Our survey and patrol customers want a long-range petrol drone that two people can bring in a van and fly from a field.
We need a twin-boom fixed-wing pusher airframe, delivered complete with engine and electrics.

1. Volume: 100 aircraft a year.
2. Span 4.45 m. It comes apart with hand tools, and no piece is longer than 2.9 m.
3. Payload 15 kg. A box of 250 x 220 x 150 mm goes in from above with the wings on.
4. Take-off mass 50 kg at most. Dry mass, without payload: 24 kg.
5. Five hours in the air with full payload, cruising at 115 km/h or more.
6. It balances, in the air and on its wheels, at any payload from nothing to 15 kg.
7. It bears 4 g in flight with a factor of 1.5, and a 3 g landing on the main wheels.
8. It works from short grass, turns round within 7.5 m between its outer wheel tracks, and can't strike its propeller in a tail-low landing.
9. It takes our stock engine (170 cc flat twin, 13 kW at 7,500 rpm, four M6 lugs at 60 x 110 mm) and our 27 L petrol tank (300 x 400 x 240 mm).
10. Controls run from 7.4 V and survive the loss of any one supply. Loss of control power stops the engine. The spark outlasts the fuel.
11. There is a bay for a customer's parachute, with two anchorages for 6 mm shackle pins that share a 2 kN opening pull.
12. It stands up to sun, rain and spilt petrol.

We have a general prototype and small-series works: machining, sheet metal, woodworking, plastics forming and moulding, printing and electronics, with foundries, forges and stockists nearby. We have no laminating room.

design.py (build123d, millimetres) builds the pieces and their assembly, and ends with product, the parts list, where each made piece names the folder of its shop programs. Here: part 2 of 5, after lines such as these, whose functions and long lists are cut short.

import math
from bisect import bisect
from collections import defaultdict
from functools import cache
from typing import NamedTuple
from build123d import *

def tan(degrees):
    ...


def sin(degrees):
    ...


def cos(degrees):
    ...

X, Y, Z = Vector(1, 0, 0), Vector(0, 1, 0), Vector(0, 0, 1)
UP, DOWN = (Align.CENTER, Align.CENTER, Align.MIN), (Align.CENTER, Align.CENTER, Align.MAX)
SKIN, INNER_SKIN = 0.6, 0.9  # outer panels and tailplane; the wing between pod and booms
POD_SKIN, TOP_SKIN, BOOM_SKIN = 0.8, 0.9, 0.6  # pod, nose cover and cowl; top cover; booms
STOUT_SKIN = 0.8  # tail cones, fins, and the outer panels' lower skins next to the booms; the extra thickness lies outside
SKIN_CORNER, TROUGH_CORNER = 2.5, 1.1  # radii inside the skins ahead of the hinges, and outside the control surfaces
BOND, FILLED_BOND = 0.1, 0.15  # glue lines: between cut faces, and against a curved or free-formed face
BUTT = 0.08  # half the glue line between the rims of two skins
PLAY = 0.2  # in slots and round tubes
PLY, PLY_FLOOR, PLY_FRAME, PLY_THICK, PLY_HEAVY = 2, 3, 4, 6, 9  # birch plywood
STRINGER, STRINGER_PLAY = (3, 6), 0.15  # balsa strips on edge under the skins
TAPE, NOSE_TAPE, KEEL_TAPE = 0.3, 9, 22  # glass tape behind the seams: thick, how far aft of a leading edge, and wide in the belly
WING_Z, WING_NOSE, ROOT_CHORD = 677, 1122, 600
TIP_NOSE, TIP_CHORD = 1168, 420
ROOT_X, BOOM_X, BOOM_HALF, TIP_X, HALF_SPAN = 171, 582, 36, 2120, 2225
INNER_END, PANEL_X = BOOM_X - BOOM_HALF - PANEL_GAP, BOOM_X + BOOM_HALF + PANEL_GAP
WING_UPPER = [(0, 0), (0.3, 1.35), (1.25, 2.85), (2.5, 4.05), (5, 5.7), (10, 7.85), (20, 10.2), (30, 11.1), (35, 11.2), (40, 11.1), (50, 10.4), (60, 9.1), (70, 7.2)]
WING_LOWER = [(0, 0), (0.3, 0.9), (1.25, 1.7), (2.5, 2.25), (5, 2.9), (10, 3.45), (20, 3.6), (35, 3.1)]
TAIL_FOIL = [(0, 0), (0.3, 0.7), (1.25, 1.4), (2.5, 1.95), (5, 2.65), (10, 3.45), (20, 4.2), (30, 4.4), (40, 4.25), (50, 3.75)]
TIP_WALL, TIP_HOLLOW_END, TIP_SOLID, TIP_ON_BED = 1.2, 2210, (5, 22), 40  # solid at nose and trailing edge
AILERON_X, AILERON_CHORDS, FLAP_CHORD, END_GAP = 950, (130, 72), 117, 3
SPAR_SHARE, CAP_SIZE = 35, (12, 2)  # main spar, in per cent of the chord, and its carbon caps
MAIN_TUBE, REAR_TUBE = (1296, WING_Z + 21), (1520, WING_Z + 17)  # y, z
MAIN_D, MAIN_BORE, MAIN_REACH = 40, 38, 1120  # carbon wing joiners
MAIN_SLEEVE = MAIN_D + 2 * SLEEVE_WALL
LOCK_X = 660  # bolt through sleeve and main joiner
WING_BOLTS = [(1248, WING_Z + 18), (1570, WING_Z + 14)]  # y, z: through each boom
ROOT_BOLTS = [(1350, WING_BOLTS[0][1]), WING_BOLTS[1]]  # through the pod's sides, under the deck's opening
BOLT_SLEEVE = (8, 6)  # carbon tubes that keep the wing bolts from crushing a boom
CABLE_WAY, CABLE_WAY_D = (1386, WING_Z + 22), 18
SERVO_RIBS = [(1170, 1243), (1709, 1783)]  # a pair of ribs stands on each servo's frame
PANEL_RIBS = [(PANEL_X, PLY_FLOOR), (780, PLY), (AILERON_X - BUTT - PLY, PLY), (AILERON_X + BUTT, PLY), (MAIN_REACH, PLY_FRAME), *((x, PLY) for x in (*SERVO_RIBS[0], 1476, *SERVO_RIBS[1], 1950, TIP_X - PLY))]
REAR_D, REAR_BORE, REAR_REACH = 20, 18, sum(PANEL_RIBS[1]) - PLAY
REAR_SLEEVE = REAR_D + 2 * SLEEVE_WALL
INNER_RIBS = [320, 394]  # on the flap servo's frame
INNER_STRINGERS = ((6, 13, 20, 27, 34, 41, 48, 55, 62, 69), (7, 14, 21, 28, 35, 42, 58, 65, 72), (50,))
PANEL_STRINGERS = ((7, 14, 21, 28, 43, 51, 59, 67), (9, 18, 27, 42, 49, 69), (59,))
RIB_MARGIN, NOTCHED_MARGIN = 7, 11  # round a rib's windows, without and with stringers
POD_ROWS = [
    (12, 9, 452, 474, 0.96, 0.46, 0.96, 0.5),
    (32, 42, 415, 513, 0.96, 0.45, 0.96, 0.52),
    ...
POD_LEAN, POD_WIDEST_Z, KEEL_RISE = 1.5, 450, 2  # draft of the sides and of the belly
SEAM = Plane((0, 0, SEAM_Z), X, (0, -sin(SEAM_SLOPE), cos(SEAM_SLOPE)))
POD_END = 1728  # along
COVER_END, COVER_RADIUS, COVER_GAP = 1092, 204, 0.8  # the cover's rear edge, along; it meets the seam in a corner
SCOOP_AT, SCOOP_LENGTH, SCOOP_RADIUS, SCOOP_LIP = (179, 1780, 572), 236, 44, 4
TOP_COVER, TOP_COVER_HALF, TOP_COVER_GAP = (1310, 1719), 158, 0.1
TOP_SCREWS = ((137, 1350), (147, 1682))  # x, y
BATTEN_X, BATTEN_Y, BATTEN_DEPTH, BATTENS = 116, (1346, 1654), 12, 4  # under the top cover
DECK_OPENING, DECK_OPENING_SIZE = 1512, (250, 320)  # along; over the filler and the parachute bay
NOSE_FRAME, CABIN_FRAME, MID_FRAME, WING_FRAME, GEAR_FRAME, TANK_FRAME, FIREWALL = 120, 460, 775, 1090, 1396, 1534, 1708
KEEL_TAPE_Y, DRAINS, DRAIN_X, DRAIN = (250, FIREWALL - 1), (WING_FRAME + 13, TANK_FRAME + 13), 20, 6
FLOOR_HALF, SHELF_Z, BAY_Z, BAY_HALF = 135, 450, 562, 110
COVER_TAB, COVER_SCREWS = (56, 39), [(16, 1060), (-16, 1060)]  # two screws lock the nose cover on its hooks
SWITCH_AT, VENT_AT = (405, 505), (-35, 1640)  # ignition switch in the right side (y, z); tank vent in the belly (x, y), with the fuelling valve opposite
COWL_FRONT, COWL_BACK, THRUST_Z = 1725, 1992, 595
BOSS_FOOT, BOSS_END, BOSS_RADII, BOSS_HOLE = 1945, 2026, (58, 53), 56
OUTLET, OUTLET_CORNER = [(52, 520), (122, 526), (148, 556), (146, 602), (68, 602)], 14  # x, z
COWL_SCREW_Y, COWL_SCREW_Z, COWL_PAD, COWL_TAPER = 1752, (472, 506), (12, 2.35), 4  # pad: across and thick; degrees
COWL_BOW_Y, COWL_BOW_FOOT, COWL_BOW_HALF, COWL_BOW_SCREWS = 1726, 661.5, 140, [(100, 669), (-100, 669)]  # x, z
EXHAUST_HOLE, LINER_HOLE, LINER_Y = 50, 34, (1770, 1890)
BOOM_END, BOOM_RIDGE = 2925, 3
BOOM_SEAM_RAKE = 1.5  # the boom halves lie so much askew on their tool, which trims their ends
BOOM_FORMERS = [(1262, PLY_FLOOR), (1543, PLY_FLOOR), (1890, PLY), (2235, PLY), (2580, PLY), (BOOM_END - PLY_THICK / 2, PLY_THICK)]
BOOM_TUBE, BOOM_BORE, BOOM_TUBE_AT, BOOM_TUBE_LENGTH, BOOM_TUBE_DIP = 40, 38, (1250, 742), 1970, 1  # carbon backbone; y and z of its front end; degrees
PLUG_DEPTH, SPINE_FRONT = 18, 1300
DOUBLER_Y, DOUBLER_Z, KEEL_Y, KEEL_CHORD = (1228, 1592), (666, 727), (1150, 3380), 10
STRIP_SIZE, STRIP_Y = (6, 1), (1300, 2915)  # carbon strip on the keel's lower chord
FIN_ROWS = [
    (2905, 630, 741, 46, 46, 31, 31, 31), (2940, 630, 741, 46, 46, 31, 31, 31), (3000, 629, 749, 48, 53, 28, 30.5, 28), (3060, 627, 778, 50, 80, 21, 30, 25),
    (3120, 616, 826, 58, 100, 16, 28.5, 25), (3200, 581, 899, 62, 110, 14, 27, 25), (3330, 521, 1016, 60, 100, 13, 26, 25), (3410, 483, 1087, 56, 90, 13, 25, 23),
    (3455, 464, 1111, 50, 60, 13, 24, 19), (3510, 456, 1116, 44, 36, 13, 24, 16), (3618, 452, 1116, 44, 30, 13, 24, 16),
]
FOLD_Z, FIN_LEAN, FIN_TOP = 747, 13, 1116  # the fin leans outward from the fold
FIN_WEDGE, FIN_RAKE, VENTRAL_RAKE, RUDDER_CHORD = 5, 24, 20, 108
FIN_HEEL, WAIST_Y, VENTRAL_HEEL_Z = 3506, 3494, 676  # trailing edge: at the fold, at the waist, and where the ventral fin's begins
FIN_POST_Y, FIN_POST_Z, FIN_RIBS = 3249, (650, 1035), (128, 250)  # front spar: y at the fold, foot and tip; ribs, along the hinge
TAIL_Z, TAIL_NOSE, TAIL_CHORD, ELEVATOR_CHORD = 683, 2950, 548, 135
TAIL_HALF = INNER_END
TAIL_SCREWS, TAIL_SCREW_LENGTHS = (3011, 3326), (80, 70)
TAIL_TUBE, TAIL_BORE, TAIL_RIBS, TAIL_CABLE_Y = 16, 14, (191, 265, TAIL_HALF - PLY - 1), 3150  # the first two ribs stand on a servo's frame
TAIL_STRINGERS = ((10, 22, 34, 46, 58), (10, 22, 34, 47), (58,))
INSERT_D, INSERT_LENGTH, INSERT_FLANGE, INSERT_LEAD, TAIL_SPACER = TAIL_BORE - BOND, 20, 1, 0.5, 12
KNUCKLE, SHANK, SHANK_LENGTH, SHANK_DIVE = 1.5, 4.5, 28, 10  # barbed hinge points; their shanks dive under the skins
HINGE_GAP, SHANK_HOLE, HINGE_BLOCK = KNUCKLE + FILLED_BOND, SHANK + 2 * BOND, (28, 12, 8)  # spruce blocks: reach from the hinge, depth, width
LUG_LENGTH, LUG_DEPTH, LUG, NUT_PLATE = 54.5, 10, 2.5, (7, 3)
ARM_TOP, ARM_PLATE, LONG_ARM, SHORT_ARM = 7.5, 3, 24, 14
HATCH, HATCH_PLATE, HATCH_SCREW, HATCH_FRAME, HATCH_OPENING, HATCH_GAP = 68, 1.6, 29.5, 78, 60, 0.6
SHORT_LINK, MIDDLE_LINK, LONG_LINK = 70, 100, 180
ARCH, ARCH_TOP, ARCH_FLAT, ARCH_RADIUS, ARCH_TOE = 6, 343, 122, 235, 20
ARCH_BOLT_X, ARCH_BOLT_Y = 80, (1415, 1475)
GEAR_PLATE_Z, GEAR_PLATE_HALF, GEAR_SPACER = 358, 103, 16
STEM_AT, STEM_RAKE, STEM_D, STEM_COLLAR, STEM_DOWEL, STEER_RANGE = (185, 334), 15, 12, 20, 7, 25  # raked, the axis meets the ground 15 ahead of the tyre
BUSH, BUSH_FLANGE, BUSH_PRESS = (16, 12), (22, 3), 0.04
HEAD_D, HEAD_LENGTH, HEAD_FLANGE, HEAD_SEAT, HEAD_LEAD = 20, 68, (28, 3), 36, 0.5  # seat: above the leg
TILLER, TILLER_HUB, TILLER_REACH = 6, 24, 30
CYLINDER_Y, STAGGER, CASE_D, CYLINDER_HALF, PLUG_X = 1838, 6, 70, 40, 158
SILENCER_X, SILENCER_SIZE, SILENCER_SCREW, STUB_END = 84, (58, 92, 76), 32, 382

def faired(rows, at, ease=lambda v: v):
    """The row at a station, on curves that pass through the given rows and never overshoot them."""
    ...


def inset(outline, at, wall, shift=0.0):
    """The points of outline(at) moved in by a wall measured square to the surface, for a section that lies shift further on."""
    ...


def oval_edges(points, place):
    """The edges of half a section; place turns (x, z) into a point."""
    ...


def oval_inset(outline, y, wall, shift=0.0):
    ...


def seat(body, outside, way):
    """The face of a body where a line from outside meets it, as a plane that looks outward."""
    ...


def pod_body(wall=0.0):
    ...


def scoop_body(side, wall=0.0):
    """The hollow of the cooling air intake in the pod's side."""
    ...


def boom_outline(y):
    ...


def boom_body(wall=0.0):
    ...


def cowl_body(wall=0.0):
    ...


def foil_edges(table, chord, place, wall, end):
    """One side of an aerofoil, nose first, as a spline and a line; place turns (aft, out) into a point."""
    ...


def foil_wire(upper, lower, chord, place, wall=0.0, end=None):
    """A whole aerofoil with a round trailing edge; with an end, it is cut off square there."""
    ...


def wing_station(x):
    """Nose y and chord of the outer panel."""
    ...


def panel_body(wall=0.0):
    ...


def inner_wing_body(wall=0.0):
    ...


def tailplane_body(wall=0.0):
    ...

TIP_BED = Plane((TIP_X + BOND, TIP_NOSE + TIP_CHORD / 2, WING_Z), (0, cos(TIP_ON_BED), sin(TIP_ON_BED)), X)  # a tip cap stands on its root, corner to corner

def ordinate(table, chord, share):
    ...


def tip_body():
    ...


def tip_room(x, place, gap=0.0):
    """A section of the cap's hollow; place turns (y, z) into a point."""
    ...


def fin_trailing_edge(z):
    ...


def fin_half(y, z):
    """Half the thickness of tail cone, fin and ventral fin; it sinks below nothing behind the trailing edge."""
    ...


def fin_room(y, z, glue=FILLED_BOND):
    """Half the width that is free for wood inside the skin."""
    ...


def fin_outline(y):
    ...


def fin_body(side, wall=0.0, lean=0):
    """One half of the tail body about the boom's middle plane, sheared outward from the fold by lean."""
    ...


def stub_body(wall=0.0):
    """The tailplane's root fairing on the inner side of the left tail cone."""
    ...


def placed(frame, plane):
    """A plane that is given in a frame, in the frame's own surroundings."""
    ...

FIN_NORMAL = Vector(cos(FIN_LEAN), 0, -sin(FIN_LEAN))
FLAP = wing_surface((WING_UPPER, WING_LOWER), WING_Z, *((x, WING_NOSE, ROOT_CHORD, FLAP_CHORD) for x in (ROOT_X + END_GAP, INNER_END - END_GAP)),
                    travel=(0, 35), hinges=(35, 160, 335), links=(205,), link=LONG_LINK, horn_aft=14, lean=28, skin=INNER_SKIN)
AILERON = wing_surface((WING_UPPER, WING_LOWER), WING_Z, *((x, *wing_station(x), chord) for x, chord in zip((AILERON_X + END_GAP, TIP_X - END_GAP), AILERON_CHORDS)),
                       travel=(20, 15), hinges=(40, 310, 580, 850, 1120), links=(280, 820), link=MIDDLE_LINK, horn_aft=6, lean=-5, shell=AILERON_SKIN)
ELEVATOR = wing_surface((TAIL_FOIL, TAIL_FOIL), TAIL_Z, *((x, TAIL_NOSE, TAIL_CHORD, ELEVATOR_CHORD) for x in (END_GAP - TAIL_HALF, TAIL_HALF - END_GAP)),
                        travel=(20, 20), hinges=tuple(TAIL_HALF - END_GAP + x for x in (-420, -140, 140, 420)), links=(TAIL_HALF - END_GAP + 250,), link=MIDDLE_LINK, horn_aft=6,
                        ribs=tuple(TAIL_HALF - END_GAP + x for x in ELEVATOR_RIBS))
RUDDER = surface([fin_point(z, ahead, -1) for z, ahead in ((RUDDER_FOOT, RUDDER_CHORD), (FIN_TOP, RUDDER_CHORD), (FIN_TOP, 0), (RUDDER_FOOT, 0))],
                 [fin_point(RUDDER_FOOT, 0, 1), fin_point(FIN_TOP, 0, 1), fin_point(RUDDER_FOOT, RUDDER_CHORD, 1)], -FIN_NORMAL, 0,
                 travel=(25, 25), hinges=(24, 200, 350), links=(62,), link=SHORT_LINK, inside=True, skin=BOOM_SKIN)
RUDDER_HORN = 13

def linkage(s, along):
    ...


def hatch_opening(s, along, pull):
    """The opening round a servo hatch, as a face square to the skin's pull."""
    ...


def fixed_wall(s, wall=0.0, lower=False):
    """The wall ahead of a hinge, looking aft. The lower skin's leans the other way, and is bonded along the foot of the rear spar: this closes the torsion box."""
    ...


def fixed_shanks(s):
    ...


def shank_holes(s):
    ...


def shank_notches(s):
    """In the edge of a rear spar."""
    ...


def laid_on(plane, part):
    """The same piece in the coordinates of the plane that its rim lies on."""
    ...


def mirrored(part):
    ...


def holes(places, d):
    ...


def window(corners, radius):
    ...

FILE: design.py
def trim_to(x0, x1, z, way):
    """Keeps what lies between two stations, on one side of the chord plane."""
    split(bisect_by=Plane.YZ.offset(x0), keep=Keep.TOP)
    split(bisect_by=Plane.YZ.offset(x1), keep=Keep.BOTTOM)
    split(bisect_by=Plane.XY.offset(z + way * BUTT), keep=Keep.TOP if way > 0 else Keep.BOTTOM)


def ending_at(body, s, wall, way):
    """What lies ahead of a hinge, for the upper (1) or the lower skin (-1)."""
    form = body.split(fixed_wall(s, wall, way < 0), Keep.BOTTOM)
    rear = form.faces().sort_by(Axis.Y)[-1]
    return form.fillet(SKIN_CORNER + s.skin - wall, [rear.edges().sort_by(Axis.Z)[-1 if way > 0 else 0]])


def inner_wing_form(way, wall=0.0):
    return ending_at(inner_wing_body(wall), FLAP, wall, way)


@cache
def make_inner_upper_skin():
    with BuildPart() as skin:
        add(inner_wing_form(1))
        trim_to(ROOT_X, INNER_END, WING_Z, 1)
        add(inner_wing_form(1, INNER_SKIN), mode=Mode.SUBTRACT)
        shank_holes(FLAP)
    return skin.part


def make_inner_lower_skin():
    with BuildPart() as skin:
        add(inner_wing_form(-1))
        trim_to(ROOT_X, INNER_END, WING_Z, -1)
        add(inner_wing_form(-1, INNER_SKIN), mode=Mode.SUBTRACT)
        extrude(hatch_opening(FLAP, FLAP.links[0], Z), amount=10, both=True, mode=Mode.SUBTRACT)
    return skin.part


def panel_form(way, wall=0.0):
    return ending_at(panel_body(wall), AILERON, wall, way)


@cache
def make_left_upper_skin():
    with BuildPart() as skin:
        add(panel_form(1))
        trim_to(AILERON_X + BUTT, TIP_X, WING_Z, 1)
        add(panel_form(1, SKIN), mode=Mode.SUBTRACT)
        shank_holes(AILERON)
    return skin.part


@cache
def make_left_lower_skin():
    with BuildPart() as skin:
        add(panel_form(-1))
        trim_to(AILERON_X + BUTT, TIP_X, WING_Z, -1)
        add(panel_form(-1, SKIN), mode=Mode.SUBTRACT)
        for along in AILERON.links:
            extrude(hatch_opening(AILERON, along, Z), amount=10, both=True, mode=Mode.SUBTRACT)
    return skin.part


LOCK_ACCESS = 11


@cache
def root_skin(way):
    """The outer panel from the boom to the aileron."""
    with BuildPart() as skin:
        add(panel_body(0.0 if way > 0 else SKIN - STOUT_SKIN))
        trim_to(PANEL_X, AILERON_X - BUTT, WING_Z, way)
        add(panel_body(SKIN), mode=Mode.SUBTRACT)
        if way < 0:
            with Locations((LOCK_X, MAIN_TUBE[0], WING_Z)):
                Cylinder(LOCK_ACCESS / 2, 80, mode=Mode.SUBTRACT)
    return skin.part


def make_left_upper_root_skin():
    return root_skin(1)


def make_left_lower_root_skin():
    return root_skin(-1)


def make_right_upper_skin():
    return mirrored(make_left_upper_skin())


def make_right_lower_skin():
    return mirrored(make_left_lower_skin())


def make_right_upper_root_skin():
    return mirrored(root_skin(1))


def make_right_lower_root_skin():
    return mirrored(root_skin(-1))


@cache
def make_left_tip_cap():
    """Open at the root ahead of the aileron's hinge, and closed beside the aileron."""
    closed = Plane(TIP_BED.to_local_coords(Vector(TIP_X, TIP_NOSE + TIP_CHORD - AILERON_CHORDS[1] - 3, WING_Z)), (cos(TIP_ON_BED), -sin(TIP_ON_BED), 0), Z)
    with BuildPart() as room:
        stations = spaced(TIP_X - 1, TIP_HOLLOW_END, 24)
        add(Solid.make_loft([tip_room(x, lambda y, z: TIP_BED.to_local_coords(Vector(x, y, z))) for x in stations]))
        with Locations(closed):
            Box(100, 80, 3, align=(Align.MIN, Align.CENTER, Align.CENTER), mode=Mode.SUBTRACT)
    with BuildPart() as cap:
        add(tip_body())
        add(room.part, mode=Mode.SUBTRACT)
    return cap.part


def make_right_tip_cap():
    return mirrored(make_left_tip_cap())


class Foil(NamedTuple):
    """A wing or tailplane, as its ribs and stringers meet it."""
    tables: tuple
    station: object  # gives nose y and chord at an x
    z: float
    skin: float
    stringers: tuple

    def under_skin(self, x, share, way):
        """A point on the glue line under the upper (1) or the lower skin (-1), and the way inward from it."""
        nose, chord = self.station(x)
        edges = foil_edges(self.tables[way < 0], chord, lambda aft, out: Vector(x, nose + aft, self.z + way * out), self.skin + BOND, chord - 14)
        y, low, high = nose + chord * share / 100, 0, 1
        edge = edges[y > (edges[0] @ 1).Y]
        for _ in range(20):
            middle = (low + high) / 2
            low, high = (middle, high) if (edge @ middle).Y < y else (low, middle)
        return edge @ low, (edge % low).cross(X) * way

    def shares(self, way):
        return self.stringers[0] if way > 0 else self.stringers[1] + self.stringers[2]


WING_FOIL = (WING_UPPER, WING_LOWER)
INNER_WING = Foil(WING_FOIL, lambda x: (WING_NOSE, ROOT_CHORD), WING_Z, INNER_SKIN, INNER_STRINGERS)
PANEL = Foil(WING_FOIL, wing_station, WING_Z, SKIN, PANEL_STRINGERS)
TAILPLANE = Foil((TAIL_FOIL, TAIL_FOIL), lambda x: (TAIL_NOSE, TAIL_CHORD), TAIL_Z, SKIN, TAIL_STRINGERS)


def stringer_notches(foil, x, servo_bay=False):
    """Each is open straight up or down, the way that the rib and its stringers come together."""
    for way in (1, -1):
        for share in foil.stringers[1] if servo_bay and way < 0 else foil.shares(way):
            point, inward = (Vector(v.Y, v.Z) for v in foil.under_skin(x, share, way))
            aft = Vector(-inward.Y, inward.X) * way * (STRINGER[0] / 2 + STRINGER_PLAY)
            front, back = ([point + aft * side, point + aft * side + inward * (STRINGER[1] + BOND)] for side in (-1, 1))
            corners = [*front[front[1].X <= front[0].X :], *back[back[1].X >= back[0].X :][::-1]]
            outside = [Vector(corner.X, point.Y + way * 10) for corner in (corners[-1], corners[0])]
            Polygon(*[*corners, *outside][::way], align=None, mode=Mode.SUBTRACT)


def servo_frame_notch(s, along, x):
    """Where a rib at x stands on the frame of a servo hatch."""
    plate = placed(s.frame, linkage(s, along).hatch)
    half, top = HATCH_FRAME / 2 + 2 * PLAY, HATCH_PLATE / 2 + PLY_FLOOR + BOND
    corners = [plate.from_local_coords((x - plate.origin.X, y, z)) for y, z in ((-half, -top), (half, -top), (half, top), (-half, top))]
    Polygon(*((corner.Y, corner.Z) for corner in corners), align=None, mode=Mode.SUBTRACT)


def make_stringer(length):
    with BuildPart() as strip:
        Box(length, *STRINGER, align=(Align.MIN, Align.CENTER, Align.MIN))
    return strip.part


def nose_tape(foil, body, start, end):
    """Laid into the lower skin's nose and cured, as the lip that the upper skin is bonded onto."""
    root, tip = (Vector(x, foil.station(x)[0] + NOSE_TAPE) for x in (start, end))
    with BuildPart() as tape:
        add(body(foil.skin + BOND))
        split(bisect_by=Plane(root, z_dir=Z.cross(tip - root)), keep=Keep.BOTTOM)
        split(bisect_by=Plane.YZ.offset(start), keep=Keep.TOP)
        split(bisect_by=Plane.YZ.offset(end), keep=Keep.BOTTOM)
        add(body(foil.skin + BOND + TAPE), mode=Mode.SUBTRACT)
    return tape.part


def make_inner_nose_tape():
    return nose_tape(INNER_WING, inner_wing_body, ROOT_X + 1, INNER_END - 1)


@cache
def make_left_nose_tape():
    return nose_tape(PANEL, panel_body, PANEL_X + 1, TIP_X - 1)


def make_right_nose_tape():
    return mirrored(make_left_nose_tape())


def make_tail_nose_tape():
    return nose_tape(TAILPLANE, tailplane_body, 1 - TAIL_HALF, TAIL_HALF - 1)


def rib_outline(tables, nose, chord, z, s=None, x=0, wall=SKIN):
    """Adds a rib's outline in (y, z); with a surface it ends at the rear spar ahead of it."""
    add(Face(foil_wire(*tables, chord, lambda aft, out: Vector(nose + aft, z + out), wall + BOND, end=chord - 14)))
    split(bisect_by=Plane.YZ.offset(nose + NOSE_TAPE + PLAY), keep=Keep.TOP)
    if s:
        spar = fixed_wall(s, s.skin + PLY + 2 * BOND)
        split(bisect_by=Plane((spar.origin.Y - (x - spar.origin.X) * spar.z_dir.X / spar.z_dir.Y, spar.origin.Z), z_dir=(spar.z_dir.Y, spar.z_dir.Z, 0)), keep=Keep.BOTTOM)


def rib_windows(tables, nose, chord, z, spans, margin=RIB_MARGIN):
    for span in spans:
        low = [(nose + share * chord / 100, z - ordinate(tables[1], chord, share) + margin) for share in span]
        high = [(nose + share * chord / 100, z + ordinate(tables[0], chord, share) - margin) for share in span]
        window(low + high[::-1], 5)


T_NUTS = {2.5: (3.6, PLY_FLOOR, 8, 0.6), 3: (4.2, PLY_FRAME, 10, 0.8), 5: (6.5, PLY_FRAME, 15, 1.2), 6: (7.5, PLY_HEAVY, 19, 1.5)}  # barrel and flange: across and high


def inner_rib(thick):
    with BuildPart() as rib:
        with BuildSketch():
            rib_outline(WING_FOIL, WING_NOSE, ROOT_CHORD, WING_Z, FLAP, wall=INNER_SKIN)
            holes([MAIN_TUBE], MAIN_SLEEVE + PLAY)
            holes([REAR_TUBE], REAR_SLEEVE + PLAY)
            if thick == PLY_FRAME:
                rib_windows(WING_FOIL, WING_NOSE, ROOT_CHORD, WING_Z, [(4.5, 18), (41, 62)])
                holes([*WING_BOLTS, ROOT_BOLTS[0]], T_NUTS[5][0] + BOND)
            else:
                rib_windows(WING_FOIL, WING_NOSE, ROOT_CHORD, WING_Z, [(5, 23), (35, 62)], NOTCHED_MARGIN)
                stringer_notches(INNER_WING, 0, servo_bay=True)
                servo_frame_notch(FLAP, FLAP.links[0], INNER_RIBS[0])
        extrude(amount=thick)
    return rib.part


def make_inner_end_rib():
    return inner_rib(PLY_FRAME)


def make_inner_rib():
    return inner_rib(PLY)


def spar_point(x, way):
    """Where the middle of a spar cap lies against the skin."""
    nose, chord = wing_station(x)
    return Vector(x, nose + chord * SPAR_SHARE / 100, WING_Z + way * (ordinate(WING_FOIL[way < 0], chord, SPAR_SHARE) - SKIN - BOND))


SPAR_X = (PANEL_X + 1, TIP_X - 1)
CAP_LENGTH = SPAR_X[1] - SPAR_X[0]
CAP_TILT = 3  # the lower cap follows the skin
CAP_ROOM = {1: CAP_SIZE[1] + BOND, -1: CAP_SIZE[1] + BOND + CAP_SIZE[0] / 2 * tan(CAP_TILT)}
WEB_LAP = WING_Z + 16  # ribs and web are halved into each other at this height


def make_wing_rib(number):
    x, thick = PANEL_RIBS[number - 1]
    nose, chord = wing_station(x + thick)
    servos = [along for along, pair in zip(AILERON.links, SERVO_RIBS) if x in pair]
    notched = 1 < number < len(PANEL_RIBS)
    with BuildPart() as rib:
        with BuildSketch():
            rib_outline(WING_FOIL, nose, chord, WING_Z, AILERON if x > AILERON_X else None, x + thick)
            rib_windows(WING_FOIL, nose, chord, WING_Z, [(6, 18 if x <= MAIN_REACH else 30), (39.5, 62 if x < REAR_REACH else 72)], NOTCHED_MARGIN if notched else RIB_MARGIN)
            if notched:
                stringer_notches(PANEL, x + thick / 2, bool(servos))
            for along in servos:
                servo_frame_notch(AILERON, along, x + thick / 2)
            if x <= MAIN_REACH:
                holes([MAIN_TUBE], MAIN_SLEEVE + PLAY)
            if x < REAR_REACH:
                holes([REAR_TUBE], REAR_SLEEVE + PLAY)
            if number == 1:
                holes(WING_BOLTS, LOCK_ACCESS)
            for way in (1, -1):
                cap = spar_point(x + thick, way)
                with Locations((cap.Y, cap.Z)):
                    Rectangle(CAP_SIZE[0] + 4 * PLAY, 2 * CAP_ROOM[way], mode=Mode.SUBTRACT)
            with Locations((spar_point(x + thick / 2, 1).Y, WEB_LAP)):
                Rectangle(PLY + 1.5 * PLAY, 80, align=(Align.CENTER, Align.MAX), mode=Mode.SUBTRACT)
        extrude(amount=thick)
    return rib.part


def make_joiner_stop():
    """Closes the rear sleeve behind the second rib."""
    with BuildPart() as stop:
        with BuildSketch():
            Circle(REAR_D / 2 + 5)
        extrude(amount=PLY)
    return stop.part


def make_tip_spigot():
    """Glued on the last rib; the tip cap is bonded over it."""
    nose, chord = wing_station(TIP_X + PLY)
    with BuildPart() as spigot:
        with BuildSketch():
            add(Face(tip_room(TIP_X + PLY, Vector, FILLED_BOND)))
            with Locations((nose + 18, WING_Z)):
                Rectangle(chord - AILERON_CHORDS[1] - 26, 200, align=(Align.MIN, Align.CENTER), mode=Mode.INTERSECT)
            rib_windows(WING_FOIL, nose, chord, WING_Z, [(8, 30), (39.5, 72)])
        extrude(amount=PLY)
    return spigot.part


def make_spar_cap():
    with BuildPart() as cap:
        Box(CAP_LENGTH, *CAP_SIZE, align=(Align.MIN, Align.CENTER, Align.CENTER))
    return cap.part


def make_spar_web():
    """Solid as far as the joiner reaches, whose moment it takes over."""
    edge = lambda x, way: spar_point(x, way).Z - way * (CAP_SIZE[1] + BOND)
    with BuildPart() as web:
        with BuildSketch():
            Polygon(*((x - SPAR_X[0], edge(x, way)) for x, way in ((SPAR_X[0], -1), (SPAR_X[1], -1), (SPAR_X[1], 1), (SPAR_X[0], 1))), align=None)
            for x, thick in PANEL_RIBS:
                with Locations((x + thick / 2 - SPAR_X[0], WEB_LAP - BOND)):
                    Rectangle(thick + 2 * PLAY, 80, align=(Align.CENTER, Align.MIN), mode=Mode.SUBTRACT)
            outboard = [x for x, _ in PANEL_RIBS if x >= MAIN_REACH]
            for start, end in zip(outboard, outboard[1:]):
                count = int((end - start) / 70)
                for x in (start + (end - start) * (k + 0.5) / count for k in range(count)):
                    with Locations((x - SPAR_X[0], (edge(x, 1) + edge(x, -1)) / 2)):
                        SlotOverall(52, edge(x, 1) - edge(x, -1) - 26, mode=Mode.SUBTRACT)
        extrude(amount=PLY)
    return web.part


def rear_spar_plane(s):
    """The face of a rear spar that is glued to the wall: x along the hinge, y up the wall, z forward."""
    leaf = s.leaf(s.wall)
    return Plane(leaf.origin - leaf.y_dir * (HINGE_GAP + (0 if s.inside else s.skin + BOND)), X, -leaf.y_dir)


def rear_spar_foot(s, along):
    """y of the spar's lower edge, which stays clear of the skin's corner."""
    face, inside = rear_spar_plane(s), s.skin + SKIN_CORNER
    return max((s.far.origin - s.far.z_dir * inside - face.origin - X * along - face.z_dir * t).dot(s.far.z_dir) / face.y_dir.dot(s.far.z_dir) for t in (0, PLY))


def rear_spar(s, start, end):
    face = rear_spar_plane(s)
    top = (-(s.skin + SKIN_CORNER) - face.origin.Z) / face.y_dir.Z
    with BuildPart() as spar:
        with BuildSketch():
            Polygon((start, rear_spar_foot(s, start)), (end, rear_spar_foot(s, end)), (end, top), (start, top), align=None)
            shank_notches(s)
        extrude(amount=PLY)
    return spar.part


def make_flap_spar():
    return rear_spar(FLAP, -2, FLAP.corners[1].X + 2)


def make_aileron_spar():
    return rear_spar(AILERON, -1, AILERON.corners[1].X + 2)

# ================================================================ Booms
BOOM_BED = Plane((0, BOOM_END, TAIL_Z), X, (0, -sin(BOOM_SEAM_RAKE), cos(BOOM_SEAM_RAKE)))
BOOM_CUT = Plane(BOOM_BED.origin, X, BOOM_BED.y_dir)
BOOM_HOLES = [(MAIN_TUBE, MAIN_D + 2), (REAR_TUBE, REAR_D + 2), (CABLE_WAY, CABLE_WAY_D), *((bolt, LOCK_ACCESS) for bolt in WING_BOLTS)]


def cross_holes(places):
    """Drills along x: places are ((y, z), diameter)."""
    for (y, z), d in places:
        with Locations(Plane.YZ), Locations((y, z)):
            Cylinder(d / 2, 500, mode=Mode.SUBTRACT)


@cache
def make_left_boom_half():
    with BuildPart() as half:
        add(boom_body())
        split(bisect_by=Plane.YZ.offset(BUTT), keep=Keep.TOP)
        split(bisect_by=BOOM_CUT.offset(-BUTT), keep=Keep.BOTTOM)
        add(boom_body(BOOM_SKIN), mode=Mode.SUBTRACT)
        cross_holes(BOOM_HOLES)
    return laid_on(BOOM_BED, half.part)


def make_right_boom_half():
    return mirrored(make_left_boom_half())


def boom_joiner_holes(bolt_hole):
    holes([MAIN_TUBE], MAIN_SLEEVE + PLAY)
    holes([REAR_TUBE], REAR_SLEEVE + PLAY)
    holes(WING_BOLTS, bolt_hole)


def make_boom_doubler():
    with BuildPart() as doubler:
        with BuildSketch():
            with Locations((sum(DOUBLER_Y) / 2, sum(DOUBLER_Z) / 2)):
                RectangleRounded(DOUBLER_Y[1] - DOUBLER_Y[0], DOUBLER_Z[1] - DOUBLER_Z[0], 10)
            boom_joiner_holes(5.5)
            with Locations(((MAIN_TUBE[0] + REAR_TUBE[0]) / 2 + 5, CABLE_WAY[1] - 2)):
                SlotOverall(150, 34, mode=Mode.SUBTRACT)
        extrude(amount=PLY)
    return doubler.part


def keel_edges(y):
    """Lower and upper edge of the boom's keel."""
    points = oval_inset(boom_outline, min(y, BOOM_END), BOOM_SKIN + FILLED_BOND)
    return points[0][1] + 0.1, points[-1][1] - 0.1


def strip_z(y):
    """The middle of the straight carbon strip on the keel's lower chord."""
    front, back = (keel_edges(end)[0] + KEEL_CHORD / 2 for end in STRIP_Y)
    return front + (back - front) * (y - STRIP_Y[0]) / (STRIP_Y[1] - STRIP_Y[0])


BOOM_AXIS = Plane((0, *BOOM_TUBE_AT), X, (0, cos(BOOM_TUBE_DIP), -sin(BOOM_TUBE_DIP)))
FIN_POST = Plane((0, FIN_POST_Y, FOLD_Z), (0, sin(FIN_RAKE), cos(FIN_RAKE)), (0, cos(FIN_RAKE), -sin(FIN_RAKE)))  # its front face; x runs up it, y across
PLUG_SEAT = BOOM_AXIS.offset(BOOM_TUBE_LENGTH - PLUG_DEPTH)
PLUG_LENGTH = (FIN_POST.offset(-BOND).origin - PLUG_SEAT.origin).dot(FIN_POST.z_dir) / PLUG_SEAT.z_dir.dot(FIN_POST.z_dir)
UNDER_FIN = FOLD_Z - PLY_FLOOR / 2 - BOND


def tube_z(y, side=0):
    """The boom tube's axis (0), or the glue line on top of it (1) or under it (-1)."""
    return BOOM_TUBE_AT[1] - (y - BOOM_TUBE_AT[0]) * tan(BOOM_TUBE_DIP) + side * (BOOM_TUBE / 2 + BOND)


def post_y(z):
    return FIN_POST_Y + (z - FOLD_Z) * tan(FIN_RAKE)


def make_boom_tube():
    return tube(BOOM_TUBE, BOOM_BORE, BOOM_TUBE_LENGTH, 0)


def make_boom_plug():
    """Bonded into the tube's end and onto the fin's front spar, whose moment it hands to the tube."""
    with BuildPart() as plug:
        Cylinder((BOOM_BORE - BOND) / 2, 2 * PLUG_LENGTH, align=UP)
        split(bisect_by=Plane((0, 0, PLUG_LENGTH), z_dir=(0, sin(FIN_RAKE - BOOM_TUBE_DIP), cos(FIN_RAKE - BOOM_TUBE_DIP))), keep=Keep.BOTTOM)
    return plug.part


def make_boom_spine():
    """Stands on the tube behind the upper seam, and carries the fin's nose rib."""
    stations = [SPINE_FRONT, *range(1330, BOOM_END, 110), BOOM_END]
    end = BOOM_TUBE_AT[0] + BOOM_TUBE_LENGTH
    top = [*((y, keel_edges(y)[1]) for y in stations), (BOOM_END + 20, keel_edges(BOOM_END)[1] - 1), (BOOM_END + 125, UNDER_FIN), (end, UNDER_FIN)]
    with BuildPart() as spine:
        with BuildSketch():
            Polygon((SPINE_FRONT, tube_z(SPINE_FRONT, 1)), (end, tube_z(end, 1)), *top[::-1], align=None)
        extrude(amount=PLY)
    return spine.part


def ventral_edge(y):
    """How far down the keel fits into the ventral fin."""
    low, high = (faired(FIN_ROWS, y)[0] + up for up in (0, 30))
    for _ in range(16):
        middle = (low + high) / 2
        low, high = (low, middle) if fin_room(y, middle) > PLY / 2 + 2 * PLAY else (middle, high)
    return high


def make_boom_strip():
    with BuildPart() as strip:
        Box(STRIP_Y[1] - STRIP_Y[0], *STRIP_SIZE, align=(Align.MIN, Align.CENTER, Align.MIN))
    return strip.part


def make_boom_keel():
    """A truss under the tube, behind the lower seam; its tail fills the ventral fin's edge, which is the skid."""
    stations = [KEEL_Y[0], 1175, 1200, 1240, 1285, *range(1330, BOOM_END, 110), BOOM_END]
    nose, (skid, heel) = BOOM_TUBE_AT[0] - 0.5, (3400, 3545)
    step_z = tube_z(post_y(TAIL_Z), -1)
    ventral = [(y, ventral_edge(y)) for y in (*range(2960, heel, 20), heel)]
    tail = [(heel - 5, ventral_edge(heel) + 25), (KEEL_Y[1], TAIL_Z + 15), (KEEL_Y[1], UNDER_FIN), (post_y(UNDER_FIN), UNDER_FIN), (post_y(step_z), step_z), (nose, tube_z(nose, -1))]
    posts = [1600, *(y + thick / 2 for y, thick in BOOM_FORMERS[2:])]
    with BuildPart() as keel:
        with BuildSketch():
            Polygon(*((y, keel_edges(y)[0]) for y in stations), *ventral, *tail, *((y, keel_edges(y)[1]) for y in (nose, *stations[2::-1])), align=None)
            boom_joiner_holes(BOLT_SLEEVE[0] + PLAY)
            holes([(y, TAIL_Z) for y in TAIL_SCREWS], TAIL_SPACER + PLAY)
            low, high = (lambda y: keel_edges(y)[0] + KEEL_CHORD), (lambda y: tube_z(y, -1) - KEEL_CHORD / 2)
            window([(1165, low(1165)), (1228, low(1228)), (1228, keel_edges(1228)[1] - KEEL_CHORD), (1165, keel_edges(1165)[1] - KEEL_CHORD)], 15)
            window([(1335, low(1335) + 10), (1490, low(1490) + 10), (1490, high(1490) - 5), (1335, high(1335) - 5)], 20)
            for start, end in zip(posts, posts[1:]):
                for k in range(2):
                    a, b = start + (end - start) * k / 2 + 6, start + (end - start) * (k + 1) / 2 - 6
                    first, second = (low, high) if k % 2 else (high, low)
                    window([(a, first(a)), (a, second(a)), (b - 16, second(b))], 4)
                    window([(a + 16, first(a)), (b, second(b)), (b, first(b))], 4)
            inside = lambda y: (y, ventral_edge(y) + KEEL_CHORD + 4)
            window([inside(TAIL_SCREWS[0] + 25), inside(3120), inside(3190), (3190, TAIL_Z - 5), (TAIL_SCREWS[0] + 25, TAIL_Z - 5)], 10)
            window([inside(3240), inside(skid), inside(heel - 35), (KEEL_Y[1] - 5, TAIL_Z - 18), (3240, TAIL_Z - 18)], 10)
        extrude(amount=PLY)
    return keel.part


def make_boom_former(number):
    """Half a former. The first two hold the tube between the doublers; the last lies behind the seam with the tail cone."""
    y, thick = BOOM_FORMERS[number - 1]
    points = oval_inset(boom_outline, y + thick * (y > STRIP_Y[0]), BOOM_SKIN + FILLED_BOND)
    bottom, top = points[0][1] + 14, tube_z(y, -1) - 5
    with BuildPart() as former:
        with BuildSketch():
            edges = oval_edges(points, Vector)
            add(Face(Wire([*edges, Edge.make_line(edges[-1] @ 1, edges[0] @ 0)])))
            split(bisect_by=Plane.YZ.offset(PLY / 2 + BOND), keep=Keep.TOP)
            if y + thick > BOOM_END:
                cone = Edge.make_spline([Vector(p) for p in inset(fin_outline, y + thick, BOOM_SKIN + FILLED_BOND)])
                add(Face(Wire([cone, Edge.make_line(cone @ 1, cone @ 0)])), mode=Mode.INTERSECT)
            holes([(0, tube_z(y + thick / 2))], BOOM_TUBE + PLAY + thick * tan(BOOM_TUBE_DIP) * (thick > PLY_FLOOR))
            if STRIP_Y[0] < y < STRIP_Y[1]:
                with Locations((0, strip_z(y) - KEEL_CHORD)):
                    Rectangle(PLY + 2 * (BOND + STRIP_SIZE[1] + 2 * PLAY), 2 * KEEL_CHORD + STRIP_SIZE[0] + 4 * PLAY, mode=Mode.SUBTRACT)
            if y < DOUBLER_Y[1]:
                with Locations((BETWEEN_DOUBLERS / 2 - BOND, sum(DOUBLER_Z) / 2)):
                    Rectangle(10, DOUBLER_Z[1] - DOUBLER_Z[0] + PLAY, align=(Align.MIN, Align.CENTER), mode=Mode.SUBTRACT)
            with Locations((points[4][0] / 2 - 1, (bottom + top) / 2)):
                SlotOverall(top - bottom, points[4][0] - 18, rotation=90, mode=Mode.SUBTRACT)
        extrude(amount=thick)
    return former.part


# ================================================================ Tail
FOLD = Plane.XY.offset(FOLD_Z)
FIN_PLANE = Plane(FOLD.origin, FIN_NORMAL, FIN_NORMAL.cross(Y))
CONE_HOLES = [((y, TAIL_Z), TAIL_SPACER + 0.5) for y in TAIL_SCREWS]
STUB_HOLE = ((TAIL_CABLE_Y, TAIL_Z), 12)


@cache
def cone_form(side, wall=0.0):
    """Tail cone and ventral fin of the left boom: the outer half (1), or the inner with the tailplane's fairing (-1)."""
    cone = fin_body(side, BOOM_SKIN - STOUT_SKIN + wall)
    return cone if side > 0 else cone.fuse(stub_body(wall))


def cone_edge():
    """The trailing edge of tail cone and ventral fin, as (y, z) from its rounded heel up."""
    heel = FIN_ROWS[-1][1]
    return [(fin_trailing_edge(z) - max(heel + 16 - z, 0) ** 2 / 12, z) for z in [*range(heel - 4, heel + 24, 4), *range(heel + 24, FOLD_Z + 16, 8)]]


@cache
def cone_half(side):
    with BuildPart() as half:
        add(cone_form(side))
        split(bisect_by=Plane.YZ.offset(side * BUTT), keep=Keep.TOP if side > 0 else Keep.BOTTOM)
        split(bisect_by=FOLD.offset(-BUTT), keep=Keep.BOTTOM)
        with BuildSketch(Plane.YZ):
            with BuildLine():
                edge = Spline(*cone_edge())
                Polyline(edge @ 1, edge @ 1 + X * 200, edge @ 0 + X * 200, edge @ 0)
            make_face()
        extrude(amount=2 * BOOM_HALF, both=True, mode=Mode.SUBTRACT)
        add(cone_form(side, STOUT_SKIN), mode=Mode.SUBTRACT)
        split(bisect_by=BOOM_CUT.offset(BUTT), keep=Keep.TOP)
        cross_holes(CONE_HOLES + [STUB_HOLE] * (side < 0))
    return half.part


def make_left_outer_cone():
    return cone_half(1)


def make_left_inner_cone():
    return cone_half(-1)


def make_right_outer_cone():
    return mirrored(cone_half(1))


def make_right_inner_cone():
    return mirrored(cone_half(-1))


FIN_NOSE = 2998


def fin_foot(side):
    """The fin's lower edge in its own plane, as (y, z); it is cut square to the fin and just clears the fold."""
    glue = -STOUT_SKIN if side > 0 else FILLED_BOND
    stations = [FIN_NOSE + (FIN_HEEL - FIN_NOSE) * (k / 20) ** 2 for k in range(21)]
    return [(y, side * fin_room(y, FOLD_Z, glue) * sin(FIN_LEAN) + BUTT) for y in stations]


def fin_shank_slots():
    """In the inner skin's edge, where the hinges' shanks dive under it."""
    along = RUDDER.frame.x_dir - FIN_NORMAL * RUDDER.frame.x_dir.dot(FIN_NORMAL)
    with BuildSketch(*(Plane(shank.origin, along, FIN_NORMAL) for shank in fixed_shanks(RUDDER))) as slots:
        RectangleRounded(SHANK_HOLE + 2 * PLAY, 2 * (RUDDER.skin + SHANK_HOLE / 2 - KNUCKLE + PLAY) / tan(SHANK_DIVE), 1.3)
    return slots.sketch


@cache
def fin_skin(side):
    with BuildPart() as skin:
        add(fin_body(side, BOOM_SKIN - STOUT_SKIN, FIN_LEAN))
        split(bisect_by=Plane(FOLD.origin, z_dir=FIN_NORMAL * side).offset(BUTT), keep=Keep.TOP)
        split(bisect_by=fixed_wall(RUDDER), keep=Keep.BOTTOM)
        with BuildSketch(placed(FIN_PLANE, Plane.YZ)):
            with BuildLine():
                foot = Spline(*fin_foot(side))
                Polyline(foot @ 0, foot @ 0 + Y * 20, (FIN_ROWS[0][0] - 10, 20), (FIN_ROWS[0][0] - 10, -400), (FIN_ROWS[-1][0], -400), foot @ 1)
            make_face()
        extrude(amount=100, both=True, mode=Mode.SUBTRACT)
        add(fin_body(side, BOOM_SKIN, FIN_LEAN), mode=Mode.SUBTRACT)
        if side < 0:
            extrude(hatch_opening(RUDDER, RUDDER.links[0], FIN_NORMAL), amount=10, both=True, mode=Mode.SUBTRACT)
            extrude(fin_shank_slots(), amount=10, both=True, mode=Mode.SUBTRACT)
    return laid_on(FIN_PLANE, skin.part)


def make_left_outer_fin():
    return fin_skin(1)


def make_left_inner_fin():
    return fin_skin(-1)


def make_right_outer_fin():
    return mirrored(fin_skin(1))


def make_right_inner_fin():
    return mirrored(fin_skin(-1))


FIN_LEAD_AT, FIN_LEAD_Z, FIN_SPAR_TIP = (-11, 3295), 672, (60, 36, 24, 16)


def fin_sides(plane, thick, along, glue=FILLED_BOND):
    """Where a plate inside fin or tail cone meets the two skins, at a place along its x; its y runs across the fin."""
    def free(across):
        spots = [plane.from_local_coords((along, across, z)) for z in (0, thick / 2, thick)]
        return min(fin_room(p.Y, p.Z, glue) - abs(p.X - max(p.Z - FOLD_Z, 0) * tan(FIN_LEAN)) for p in spots) > 0

    spot = plane.from_local_coords((along, 0, 0))
    middle, edges = (max(spot.Z - FOLD_Z, 0) * tan(FIN_LEAN) - spot.X) / plane.y_dir.X, []
    for way in (-1, 1):
        inner, outer = middle, middle + way * BOOM_HALF
        for _ in range(14):
            inner, outer = ((inner + outer) / 2, outer) if free((inner + outer) / 2) else (inner, (inner + outer) / 2)
        edges.append((along, inner))
    return edges


def fin_plate(plane, thick, stations, glue=FILLED_BOND):
    """Adds the outline of such a plate."""
    first, second = zip(*(fin_sides(plane, thick, along, glue) for along in stations))
    Polygon(*first, *second[::-1], align=None)


def spaced(start, end, count):
    return [start + (end - start) * k / count for k in range(count + 1)]


FOLD_RIB = Plane((0, 0, FOLD_Z - PLY_FLOOR / 2), Y, Z)


def fold_rib(start, end, slot):
    """Lies half in the tail cone and half in the fin, behind their seam."""
    with BuildPart() as rib:
        with BuildSketch():
            fin_plate(FOLD_RIB, PLY_FLOOR, spaced(start, end, 24), BOND / 2)
            with Locations((slot[0], 0)):
                SlotOverall(*slot[1:], mode=Mode.SUBTRACT)
        extrude(amount=PLY_FLOOR)
    return rib.part


def make_fin_nose_rib():
    return fold_rib(3020, post_y(FOLD_RIB.origin.Z) - BOND, (3140, 150, 28))


def make_fin_root_rib():
    """It closes the cone under the rudder."""
    return fold_rib(post_y(FOLD_Z + PLY_FLOOR / 2) + PLY_FLOOR / cos(FIN_RAKE) + BOND, FIN_HEEL - 22, (FIN_LEAD_AT[1], 50, 27))


def up_post(z):
    return (z - FOLD_Z) / cos(FIN_RAKE)


def make_fin_post():
    """The fin's front spar: its fork straddles the keel, against the plug in the boom's tube."""
    foot, tip = map(up_post, FIN_POST_Z)
    with BuildPart() as post:
        with BuildSketch():
            fin_plate(FIN_POST, PLY_FLOOR, spaced(foot, 0, 8) + spaced(2, tip, 24))
            with Locations((up_post(UNDER_FIN + BOND) + PLY_FLOOR * tan(FIN_RAKE), 0)):
                Rectangle(200, PLY + PLAY, align=(Align.MAX, Align.CENTER), mode=Mode.SUBTRACT)
            holes([(up_post(FIN_LEAD_Z), side * FIN_LEAD_AT[0]) for side in (1, -1)], 8)
            holes([(along, sum(edge[1] for edge in fin_sides(FIN_POST, PLY_FLOOR, along)) / 2) for along in range(70, 260, 35)], 20)
        extrude(amount=PLY_FLOOR)
    return post.part


def fin_rib_plane(number):
    """Square to the rudder's hinge; its x runs forward from the rear spar's back."""
    face = placed(RUDDER.frame, rear_spar_plane(RUDDER))
    return Plane(face.origin + face.x_dir * FIN_RIBS[number - 1], face.z_dir, face.x_dir)


def make_fin_rib(number):
    """Between the fin's two spars."""
    plane = fin_rib_plane(number)
    back = FIN_POST.offset(PLY_FLOOR + BOND)
    front = Plane(plane.to_local_coords(back.origin), z_dir=plane.to_local_coords(plane.origin + back.z_dir))
    reach = front.origin.dot(front.z_dir) / front.z_dir.X
    with BuildPart() as rib:
        with BuildSketch():
            fin_plate(plane, PLY, spaced(PLY_FRAME + BOND, reach + 4, 16))
            split(bisect_by=front, keep=Keep.TOP)
            with Locations((0.6 * reach, sum(edge[1] for edge in fin_sides(plane, PLY, 0.6 * reach)) / 2)):
                SlotOverall(0.5 * reach, 14, mode=Mode.SUBTRACT)
        extrude(amount=PLY)
    return rib.part


def make_fin_spar():
    """Closes the fin ahead of the rudder; the horn and its link pass through the notch."""
    face = placed(RUDDER.frame, rear_spar_plane(RUDDER))
    middle = (FOLD.origin - face.origin).dot(FIN_NORMAL) / face.y_dir.dot(FIN_NORMAL)

    def edge(along, side):
        spot = face.from_local_coords((along, middle + side * 9, 0))
        return along, middle + side * fin_room(spot.Y, spot.Z) * cos(FIN_LEAN)

    foot = lambda side: ((FOLD_Z + PLY_FLOOR / 2 + BOND - face.from_local_coords((0, edge(0, side)[1], 0)).Z) / face.x_dir.Z, edge(0, side)[1])
    tip = RUDDER.corners[1].X
    with BuildPart() as spar:
        with BuildSketch():
            Polygon(foot(-1), *(edge(tip - d, -1) for d in FIN_SPAR_TIP), *(edge(tip - d, 1) for d in FIN_SPAR_TIP[::-1]), foot(1), align=None)
            with Locations((RUDDER.links[0], -RUDDER_HORN - 6)):
                RectangleRounded(17, 2 * RUDDER_HORN + 2, 2, mode=Mode.SUBTRACT)
            shank_notches(RUDDER)
        extrude(amount=PLY_FRAME)
    return spar.part


def tail_spacer_face(number):
    return round(fin_half(TAIL_SCREWS[number - 1] - TAIL_SPACER / 2, TAIL_Z) + 0.5)


def tube(outside, bore, length, edge=0.3):
    with BuildPart() as part:
        with BuildSketch():
            Circle(outside / 2)
            Circle(bore / 2, mode=Mode.SUBTRACT)
        extrude(amount=length)
        if edge:
            chamfer([e for e in part.edges().filter_by(GeomType.CIRCLE) if e.radius > bore / 2 + 0.01], edge)
    return part.part


def make_tail_spacer(number):
    return tube(TAIL_SPACER, 5.5, BOOM_X - TAIL_HALF + tail_spacer_face(number))


def make_tail_insert():
    with BuildPart() as insert:
        Cylinder(TAIL_TUBE / 2, INSERT_FLANGE, align=(Align.CENTER, Align.CENTER, Align.MAX))
        Cylinder(INSERT_D / 2, INSERT_LENGTH, align=(Align.CENTER, Align.CENTER, Align.MAX))
        chamfer(insert.edges().group_by(Axis.Z)[0], INSERT_LEAD)
        Hole(5 / 2)  # M5
    return insert.part


def tailplane_form(way, wall=0.0):
    return ending_at(tailplane_body(wall), ELEVATOR, wall, way)


def tailplane_openings():
    opening = hatch_opening(ELEVATOR, ELEVATOR.links[0], Z)
    return [opening, opening.mirror(Plane.YZ)]


def make_tailplane_upper_skin():
    with BuildPart() as skin:
        add(tailplane_form(1))
        trim_to(-TAIL_HALF, TAIL_HALF, TAIL_Z, 1)
        add(tailplane_form(1, SKIN), mode=Mode.SUBTRACT)
        shank_holes(ELEVATOR)
    return skin.part


def make_tailplane_lower_skin():
    with BuildPart() as skin:
        add(tailplane_form(-1))
        trim_to(-TAIL_HALF, TAIL_HALF, TAIL_Z, -1)
        add(tailplane_form(-1, SKIN), mode=Mode.SUBTRACT)
        for opening in tailplane_openings():
            extrude(opening, amount=10, both=True, mode=Mode.SUBTRACT)
    return skin.part


def tailplane_rib(on_servo):
    with BuildPart() as rib:
        with BuildSketch():
            rib_outline(TAILPLANE.tables, TAIL_NOSE, TAIL_CHORD, TAIL_Z, ELEVATOR)
            rib_windows(TAILPLANE.tables, TAIL_NOSE, TAIL_CHORD, TAIL_Z, [(15, 30), (32, 45), (47, 56)], NOTCHED_MARGIN)
            holes([(y, TAIL_Z) for y in TAIL_SCREWS], TAIL_TUBE + PLAY)
            stringer_notches(TAILPLANE, 0, on_servo)
            if on_servo:
                servo_frame_notch(ELEVATOR, ELEVATOR.links[0], TAIL_RIBS[0])
        extrude(amount=PLY)
    return rib.part


def make_tailplane_rib():
    return tailplane_rib(on_servo=False)


def make_tailplane_servo_rib():
    return tailplane_rib(on_servo=True)


def make_elevator_spar():
    return rear_spar(ELEVATOR, -2, ELEVATOR.corners[1].X + 2)


# ================================================================ Pod
INSIDE = POD_SKIN + FILLED_BOND
POD_TAIL = Plane(SEAM.from_local_coords((0, POD_END, 0)), X, SEAM.y_dir)
POD_SIDE = Plane((POD_ROWS[-1][1] - INSIDE, 0, POD_WIDEST_Z), Y, (-cos(POD_LEAN), 0, -sin(POD_LEAN)))  # its y runs down the side
STEM = Plane((0, *STEM_AT), X, (0, sin(STEM_RAKE), cos(STEM_RAKE)))  # on top of the nose leg, z up the steering axis
STEM_HOLE = STEM_COLLAR + 3
HEAD_FOOT = HEAD_SEAT - HEAD_FLANGE[1]
TILLER_Z = HEAD_FOOT + HEAD_LENGTH + BUSH_FLANGE[1] + BOND
STEERING_PLATE = TILLER_Z + TILLER - ARM_TOP - LUG_DEPTH - PLY_FRAME
STEERING_REACH = math.sqrt(SHORT_LINK**2 - (TILLER_REACH - LONG_ARM) ** 2)  # from the stem to its servo
STEERING_TENONS = (0, STEERING_REACH)
DECK_HOLES = [(MAIN_TUBE, MAIN_D + 1), (REAR_TUBE, REAR_D + 1), (CABLE_WAY, CABLE_WAY_D), *((bolt, 6) for bolt in ROOT_BOLTS)]
CLEAR, PANEL_HOLE = 3.2, 6.2  # for M3, and for the M6 necks of switch and vent


@cache
def hull_form(wall=0.0):
    form = pod_body(wall).cut(scoop_body(1, wall))
    scoop = form.faces().filter_by(GeomType.REVOLUTION)[0]
    return form.fillet(SCOOP_LIP - wall, [edge for edge in scoop.edges() if edge.bounding_box().size.Y > SCOOP_RADIUS])


def on_side(y, z):
    return y, (POD_WIDEST_Z - z) / cos(POD_LEAN)


def side_x(z, depth):
    """x at a depth inside the pod's flat side."""
    return POD_SIDE.origin.X - (z - POD_WIDEST_Z) * tan(POD_LEAN) - depth / cos(POD_LEAN)


def cowl_seats():
    """The left cowl block's face under each screw."""
    return [Plane(POD_SIDE.from_local_coords(on_side(COWL_SCREW_Y, z)), Y, -POD_SIDE.z_dir) for z in COWL_SCREW_Z]


@cache
def switch_seat():
    return seat(pod_body(), (-300, *SWITCH_AT), X)


@cache
def vent_seat():
    return seat(pod_body(), (*VENT_AT, 0), Z)


@cache
def top_seats():
    return [seat(pod_body(), (side * x, y, 900), -Z) for x, y in TOP_SCREWS for side in (1, -1)]


@cache
def cover_seats():
    return [seat(pod_body(), (*at, 900), -Z) for at in COVER_SCREWS]


@cache
def drain_seats():
    """At the low end of the tank's bay and of the one behind it."""
    return [seat(pod_body(), (DRAIN_X, y, 0), Z) for y in DRAINS]


def holes_at(seats, d):
    with Locations(*seats):
        Cylinder(d / 2, 12, mode=Mode.SUBTRACT)


@cache
def hull():
    with BuildPart() as half:
        add(hull_form())
        split(bisect_by=Plane.YZ.offset(BUTT), keep=Keep.TOP)
        split(bisect_by=SEAM.offset(-BUTT), keep=Keep.BOTTOM)
        split(bisect_by=POD_TAIL, keep=Keep.BOTTOM)
        add(hull_form(POD_SKIN), mode=Mode.SUBTRACT)
        with Locations(STEM):
            Cylinder(STEM_HOLE / 2, 60, mode=Mode.SUBTRACT)
        with Locations(*((ARCH_BOLT_X, y, ARCH_TOP) for y in ARCH_BOLT_Y)):
            Cylinder((GEAR_SPACER + 1) / 2, 60, mode=Mode.SUBTRACT)
    return half.part


def make_left_hull():
    with BuildPart() as half:
        add(hull())
        holes_at([flipped(vent_seat())], PANEL_HOLE)
        holes_at(drain_seats(), DRAIN)
    return laid_on(SEAM, half.part)


def make_right_hull():
    with BuildPart() as half:
        add(mirrored(hull()))
        holes_at([switch_seat(), vent_seat()], PANEL_HOLE)
    return laid_on(SEAM, half.part)


def cover_plan(grow):
    """What the nose cover takes of the pod's top, seen square to the seam."""
    with BuildSketch(SEAM) as plan:
        with Locations((0, COVER_END - COVER_RADIUS)):
            Circle(COVER_RADIUS + grow)
            Rectangle(2 * (COVER_RADIUS + grow), COVER_END, align=(Align.CENTER, Align.MAX))
    return plan.sketch


def make_nose_cover():
    with BuildPart() as cover:
        add(pod_body())
        split(bisect_by=SEAM.offset(COVER_GAP / 2), keep=Keep.TOP)
        extrude(cover_plan(-COVER_GAP / 2), amount=300, both=True, mode=Mode.INTERSECT)
        add(pod_body(POD_SKIN), mode=Mode.SUBTRACT)
        holes_at(cover_seats(), CLEAR)
    return laid_on(SEAM, cover.part)


def cover_tab_plane():
    """Its top, under the deck's front edge and against the wing frame."""
    face = seat(pod_body(), (1, WING_FRAME - COVER_TAB[1] / 2 - 0.35, 900), -Z).offset(-INSIDE)
    return Plane((0, face.origin.Y, face.origin.Z), X, (0, face.z_dir.Y, face.z_dir.Z))


def cover_tab_holes():
    return [tuple(cover_tab_plane().to_local_coords(face.origin))[:2] for face in cover_seats()]


def make_cover_tab():
    with BuildPart() as tab:
        with BuildSketch():
            Rectangle(*COVER_TAB)
            holes(cover_tab_holes(), T_NUTS[3][0] + BOND)
        extrude(amount=PLY_FRAME)
    return tab.part


def deck_opening():
    with BuildSketch(SEAM) as opening:
        with Locations((0, DECK_OPENING)):
            RectangleRounded(*DECK_OPENING_SIZE, 20)
    return opening.sketch


def make_deck():
    """The pod's top between the wing roots."""
    with BuildPart() as deck:
        add(pod_body())
        split(bisect_by=SEAM.offset(BUTT), keep=Keep.TOP)
        split(bisect_by=POD_TAIL, keep=Keep.BOTTOM)
        extrude(cover_plan(COVER_GAP / 2), amount=300, both=True, mode=Mode.SUBTRACT)
        add(pod_body(POD_SKIN), mode=Mode.SUBTRACT)
        extrude(deck_opening(), amount=300, mode=Mode.SUBTRACT)
        cross_holes(DECK_HOLES)
        holes_at(top_seats(), CLEAR)
    return laid_on(SEAM, deck.part)


def crown(y, lift):
    """A plane on the deck's crown, lift above it."""
    face = seat(pod_body(), (40, y, 900), -Z).offset(lift)
    return Plane((0, face.origin.Y, face.origin.Z), X, (0, face.z_dir.Y, face.z_dir.Z))

def crown_line(stations, lift):
    return Spline(*(tuple(crown(y, lift).origin)[1:] for y in stations))


def top_cover_form(lift):
    """A block whose top follows the deck, lift above it."""
    with BuildPart() as form:
        with BuildSketch(Plane.YZ):
            with BuildLine():
                top = crown_line(spaced(TOP_COVER[0] - 15, TOP_COVER[1] + 7, 16), lift)
                Polyline(top @ 1, ((top @ 1).X, BAY_Z + lift), ((top @ 0).X, BAY_Z + lift), top @ 0)
            make_face()
        extrude(amount=TOP_COVER_HALF + 15, both=True)
    return form.part


def make_top_cover():
    """Lid of the filler and of the parachute bay; no parachute or release is fitted."""
    with BuildPart() as cover:
        add(top_cover_form(TOP_COVER_GAP + TOP_SKIN))
        with Locations((0, sum(TOP_COVER) / 2, WING_Z + 40)):
            Box(2 * TOP_COVER_HALF, TOP_COVER[1] - TOP_COVER[0], 160, mode=Mode.INTERSECT)
        add(top_cover_form(TOP_COVER_GAP), mode=Mode.SUBTRACT)
        holes_at(top_seats(), CLEAR)
    return cover.part


def make_side_batten():
    with BuildPart() as batten:
        with BuildSketch():
            with BuildLine():
                top, bottom = (crown_line(spaced(*BATTEN_Y, 12), TOP_COVER_GAP - depth) for depth in (BOND, BATTEN_DEPTH))
                Line(top @ 0, bottom @ 0)
                Line(top @ 1, bottom @ 1)
            make_face()
        extrude(amount=PLY)
    return batten.part


def make_cross_batten():
    with BuildPart() as batten:
        with BuildSketch():
            Rectangle(2 * (BATTEN_X - BOND), BATTEN_DEPTH - BOND, align=(Align.CENTER, Align.MAX))
        extrude(amount=PLY)
    return batten.part


COWL_REAR = Plane((0, COWL_BACK, 0), X, -Y)


def cowl_openings():
    with BuildSketch(COWL_REAR) as openings:
        Polygon(*OUTLET, align=None)
        Polygon(*((-x, z) for x, z in OUTLET[::-1]), align=None)
        fillet(openings.vertices(), OUTLET_CORNER)
        with Locations((0, THRUST_Z)):
            Circle(BOSS_HOLE / 2)
    return openings.sketch


def flipped(plane):
    """The same seat on the right side."""
    other = lambda v: Vector(-v.X, v.Y, v.Z)
    return Plane(other(plane.origin), other(plane.x_dir), other(plane.z_dir))


def exhaust_at(side):
    return side * SILENCER_X, CYLINDER_Y + side * STAGGER


def exhaust_holes(d):
    with Locations(*((*exhaust_at(side), STUB_END - 10) for side in (1, -1))):
        Cylinder(d / 2, 50, mode=Mode.SUBTRACT)


def make_cowl():
    with BuildPart() as cowl:
        add(cowl_body())
        split(bisect_by=Plane.XZ.offset(-COWL_FRONT), keep=Keep.BOTTOM)
        add(cowl_body(POD_SKIN), mode=Mode.SUBTRACT)
        extrude(cowl_openings(), amount=45, both=True, mode=Mode.SUBTRACT)
        holes_at([*cowl_seats(), *map(flipped, cowl_seats())], CLEAR)
        exhaust_holes(EXHAUST_HOLE)
    return cowl.part


def make_cowl_liner():
    """Keeps the heat of cylinders, silencers and tailpipes off the cowl."""
    with BuildPart() as liner:
        add(cowl_body(INSIDE))
        split(bisect_by=Plane.XZ.offset(-LINER_Y[0]), keep=Keep.BOTTOM)
        split(bisect_by=Plane.XZ.offset(-LINER_Y[1]), keep=Keep.TOP)
        add(cowl_body(INSIDE + TAPE), mode=Mode.SUBTRACT)
        exhaust_holes(LINER_HOLE)
    return liner.part


def make_cowl_bow():
    """Bonded under the cowl's front edge, and screwed to the firewall from the parachute bay."""
    back = Plane.XZ.offset(-COWL_BOW_Y - PLY_FRAME)
    with BuildPart() as bow:
        with BuildSketch():
            add(back.to_local_coords(cowl_body(INSIDE).split(back, Keep.BOTTOM).faces().sort_by(Axis.Y)[0]))
            with Locations((0, COWL_BOW_FOOT)):
                Rectangle(2 * COWL_BOW_HALF, 40, align=(Align.CENTER, Align.MIN), mode=Mode.INTERSECT)
            holes(COWL_BOW_SCREWS, T_NUTS[3][0] + BOND)
        extrude(amount=PLY_FRAME)
    return bow.part


def make_cowl_block():
    """Reaches aft from the firewall, inside the hull's end."""
    front, back, low, high = FIREWALL + PLY_THICK + BOND, COWL_SCREW_Y + 10, COWL_SCREW_Z[0] - 11, COWL_SCREW_Z[1] + 11
    with BuildPart() as block:
        with BuildSketch():
            Polygon(on_side(front, high), on_side(back, high), on_side(back, low), on_side(front, low), align=None)
            holes([on_side(COWL_SCREW_Y, z) for z in COWL_SCREW_Z], T_NUTS[3][0] + BOND)
        extrude(amount=PLY_FRAME)
    return block.part


def make_cowl_pad():
    """The hard seat between block and cowl; it gets thinner along x, which points aft."""
    with BuildPart() as pad:
        Cylinder(COWL_PAD[0] / 2, 2 * COWL_PAD[1], align=UP)
        Hole(CLEAR / 2 + BOND)
        split(bisect_by=Plane((0, 0, COWL_PAD[1]), z_dir=(sin(COWL_TAPER), 0, cos(COWL_TAPER))), keep=Keep.BOTTOM)
    return pad.part
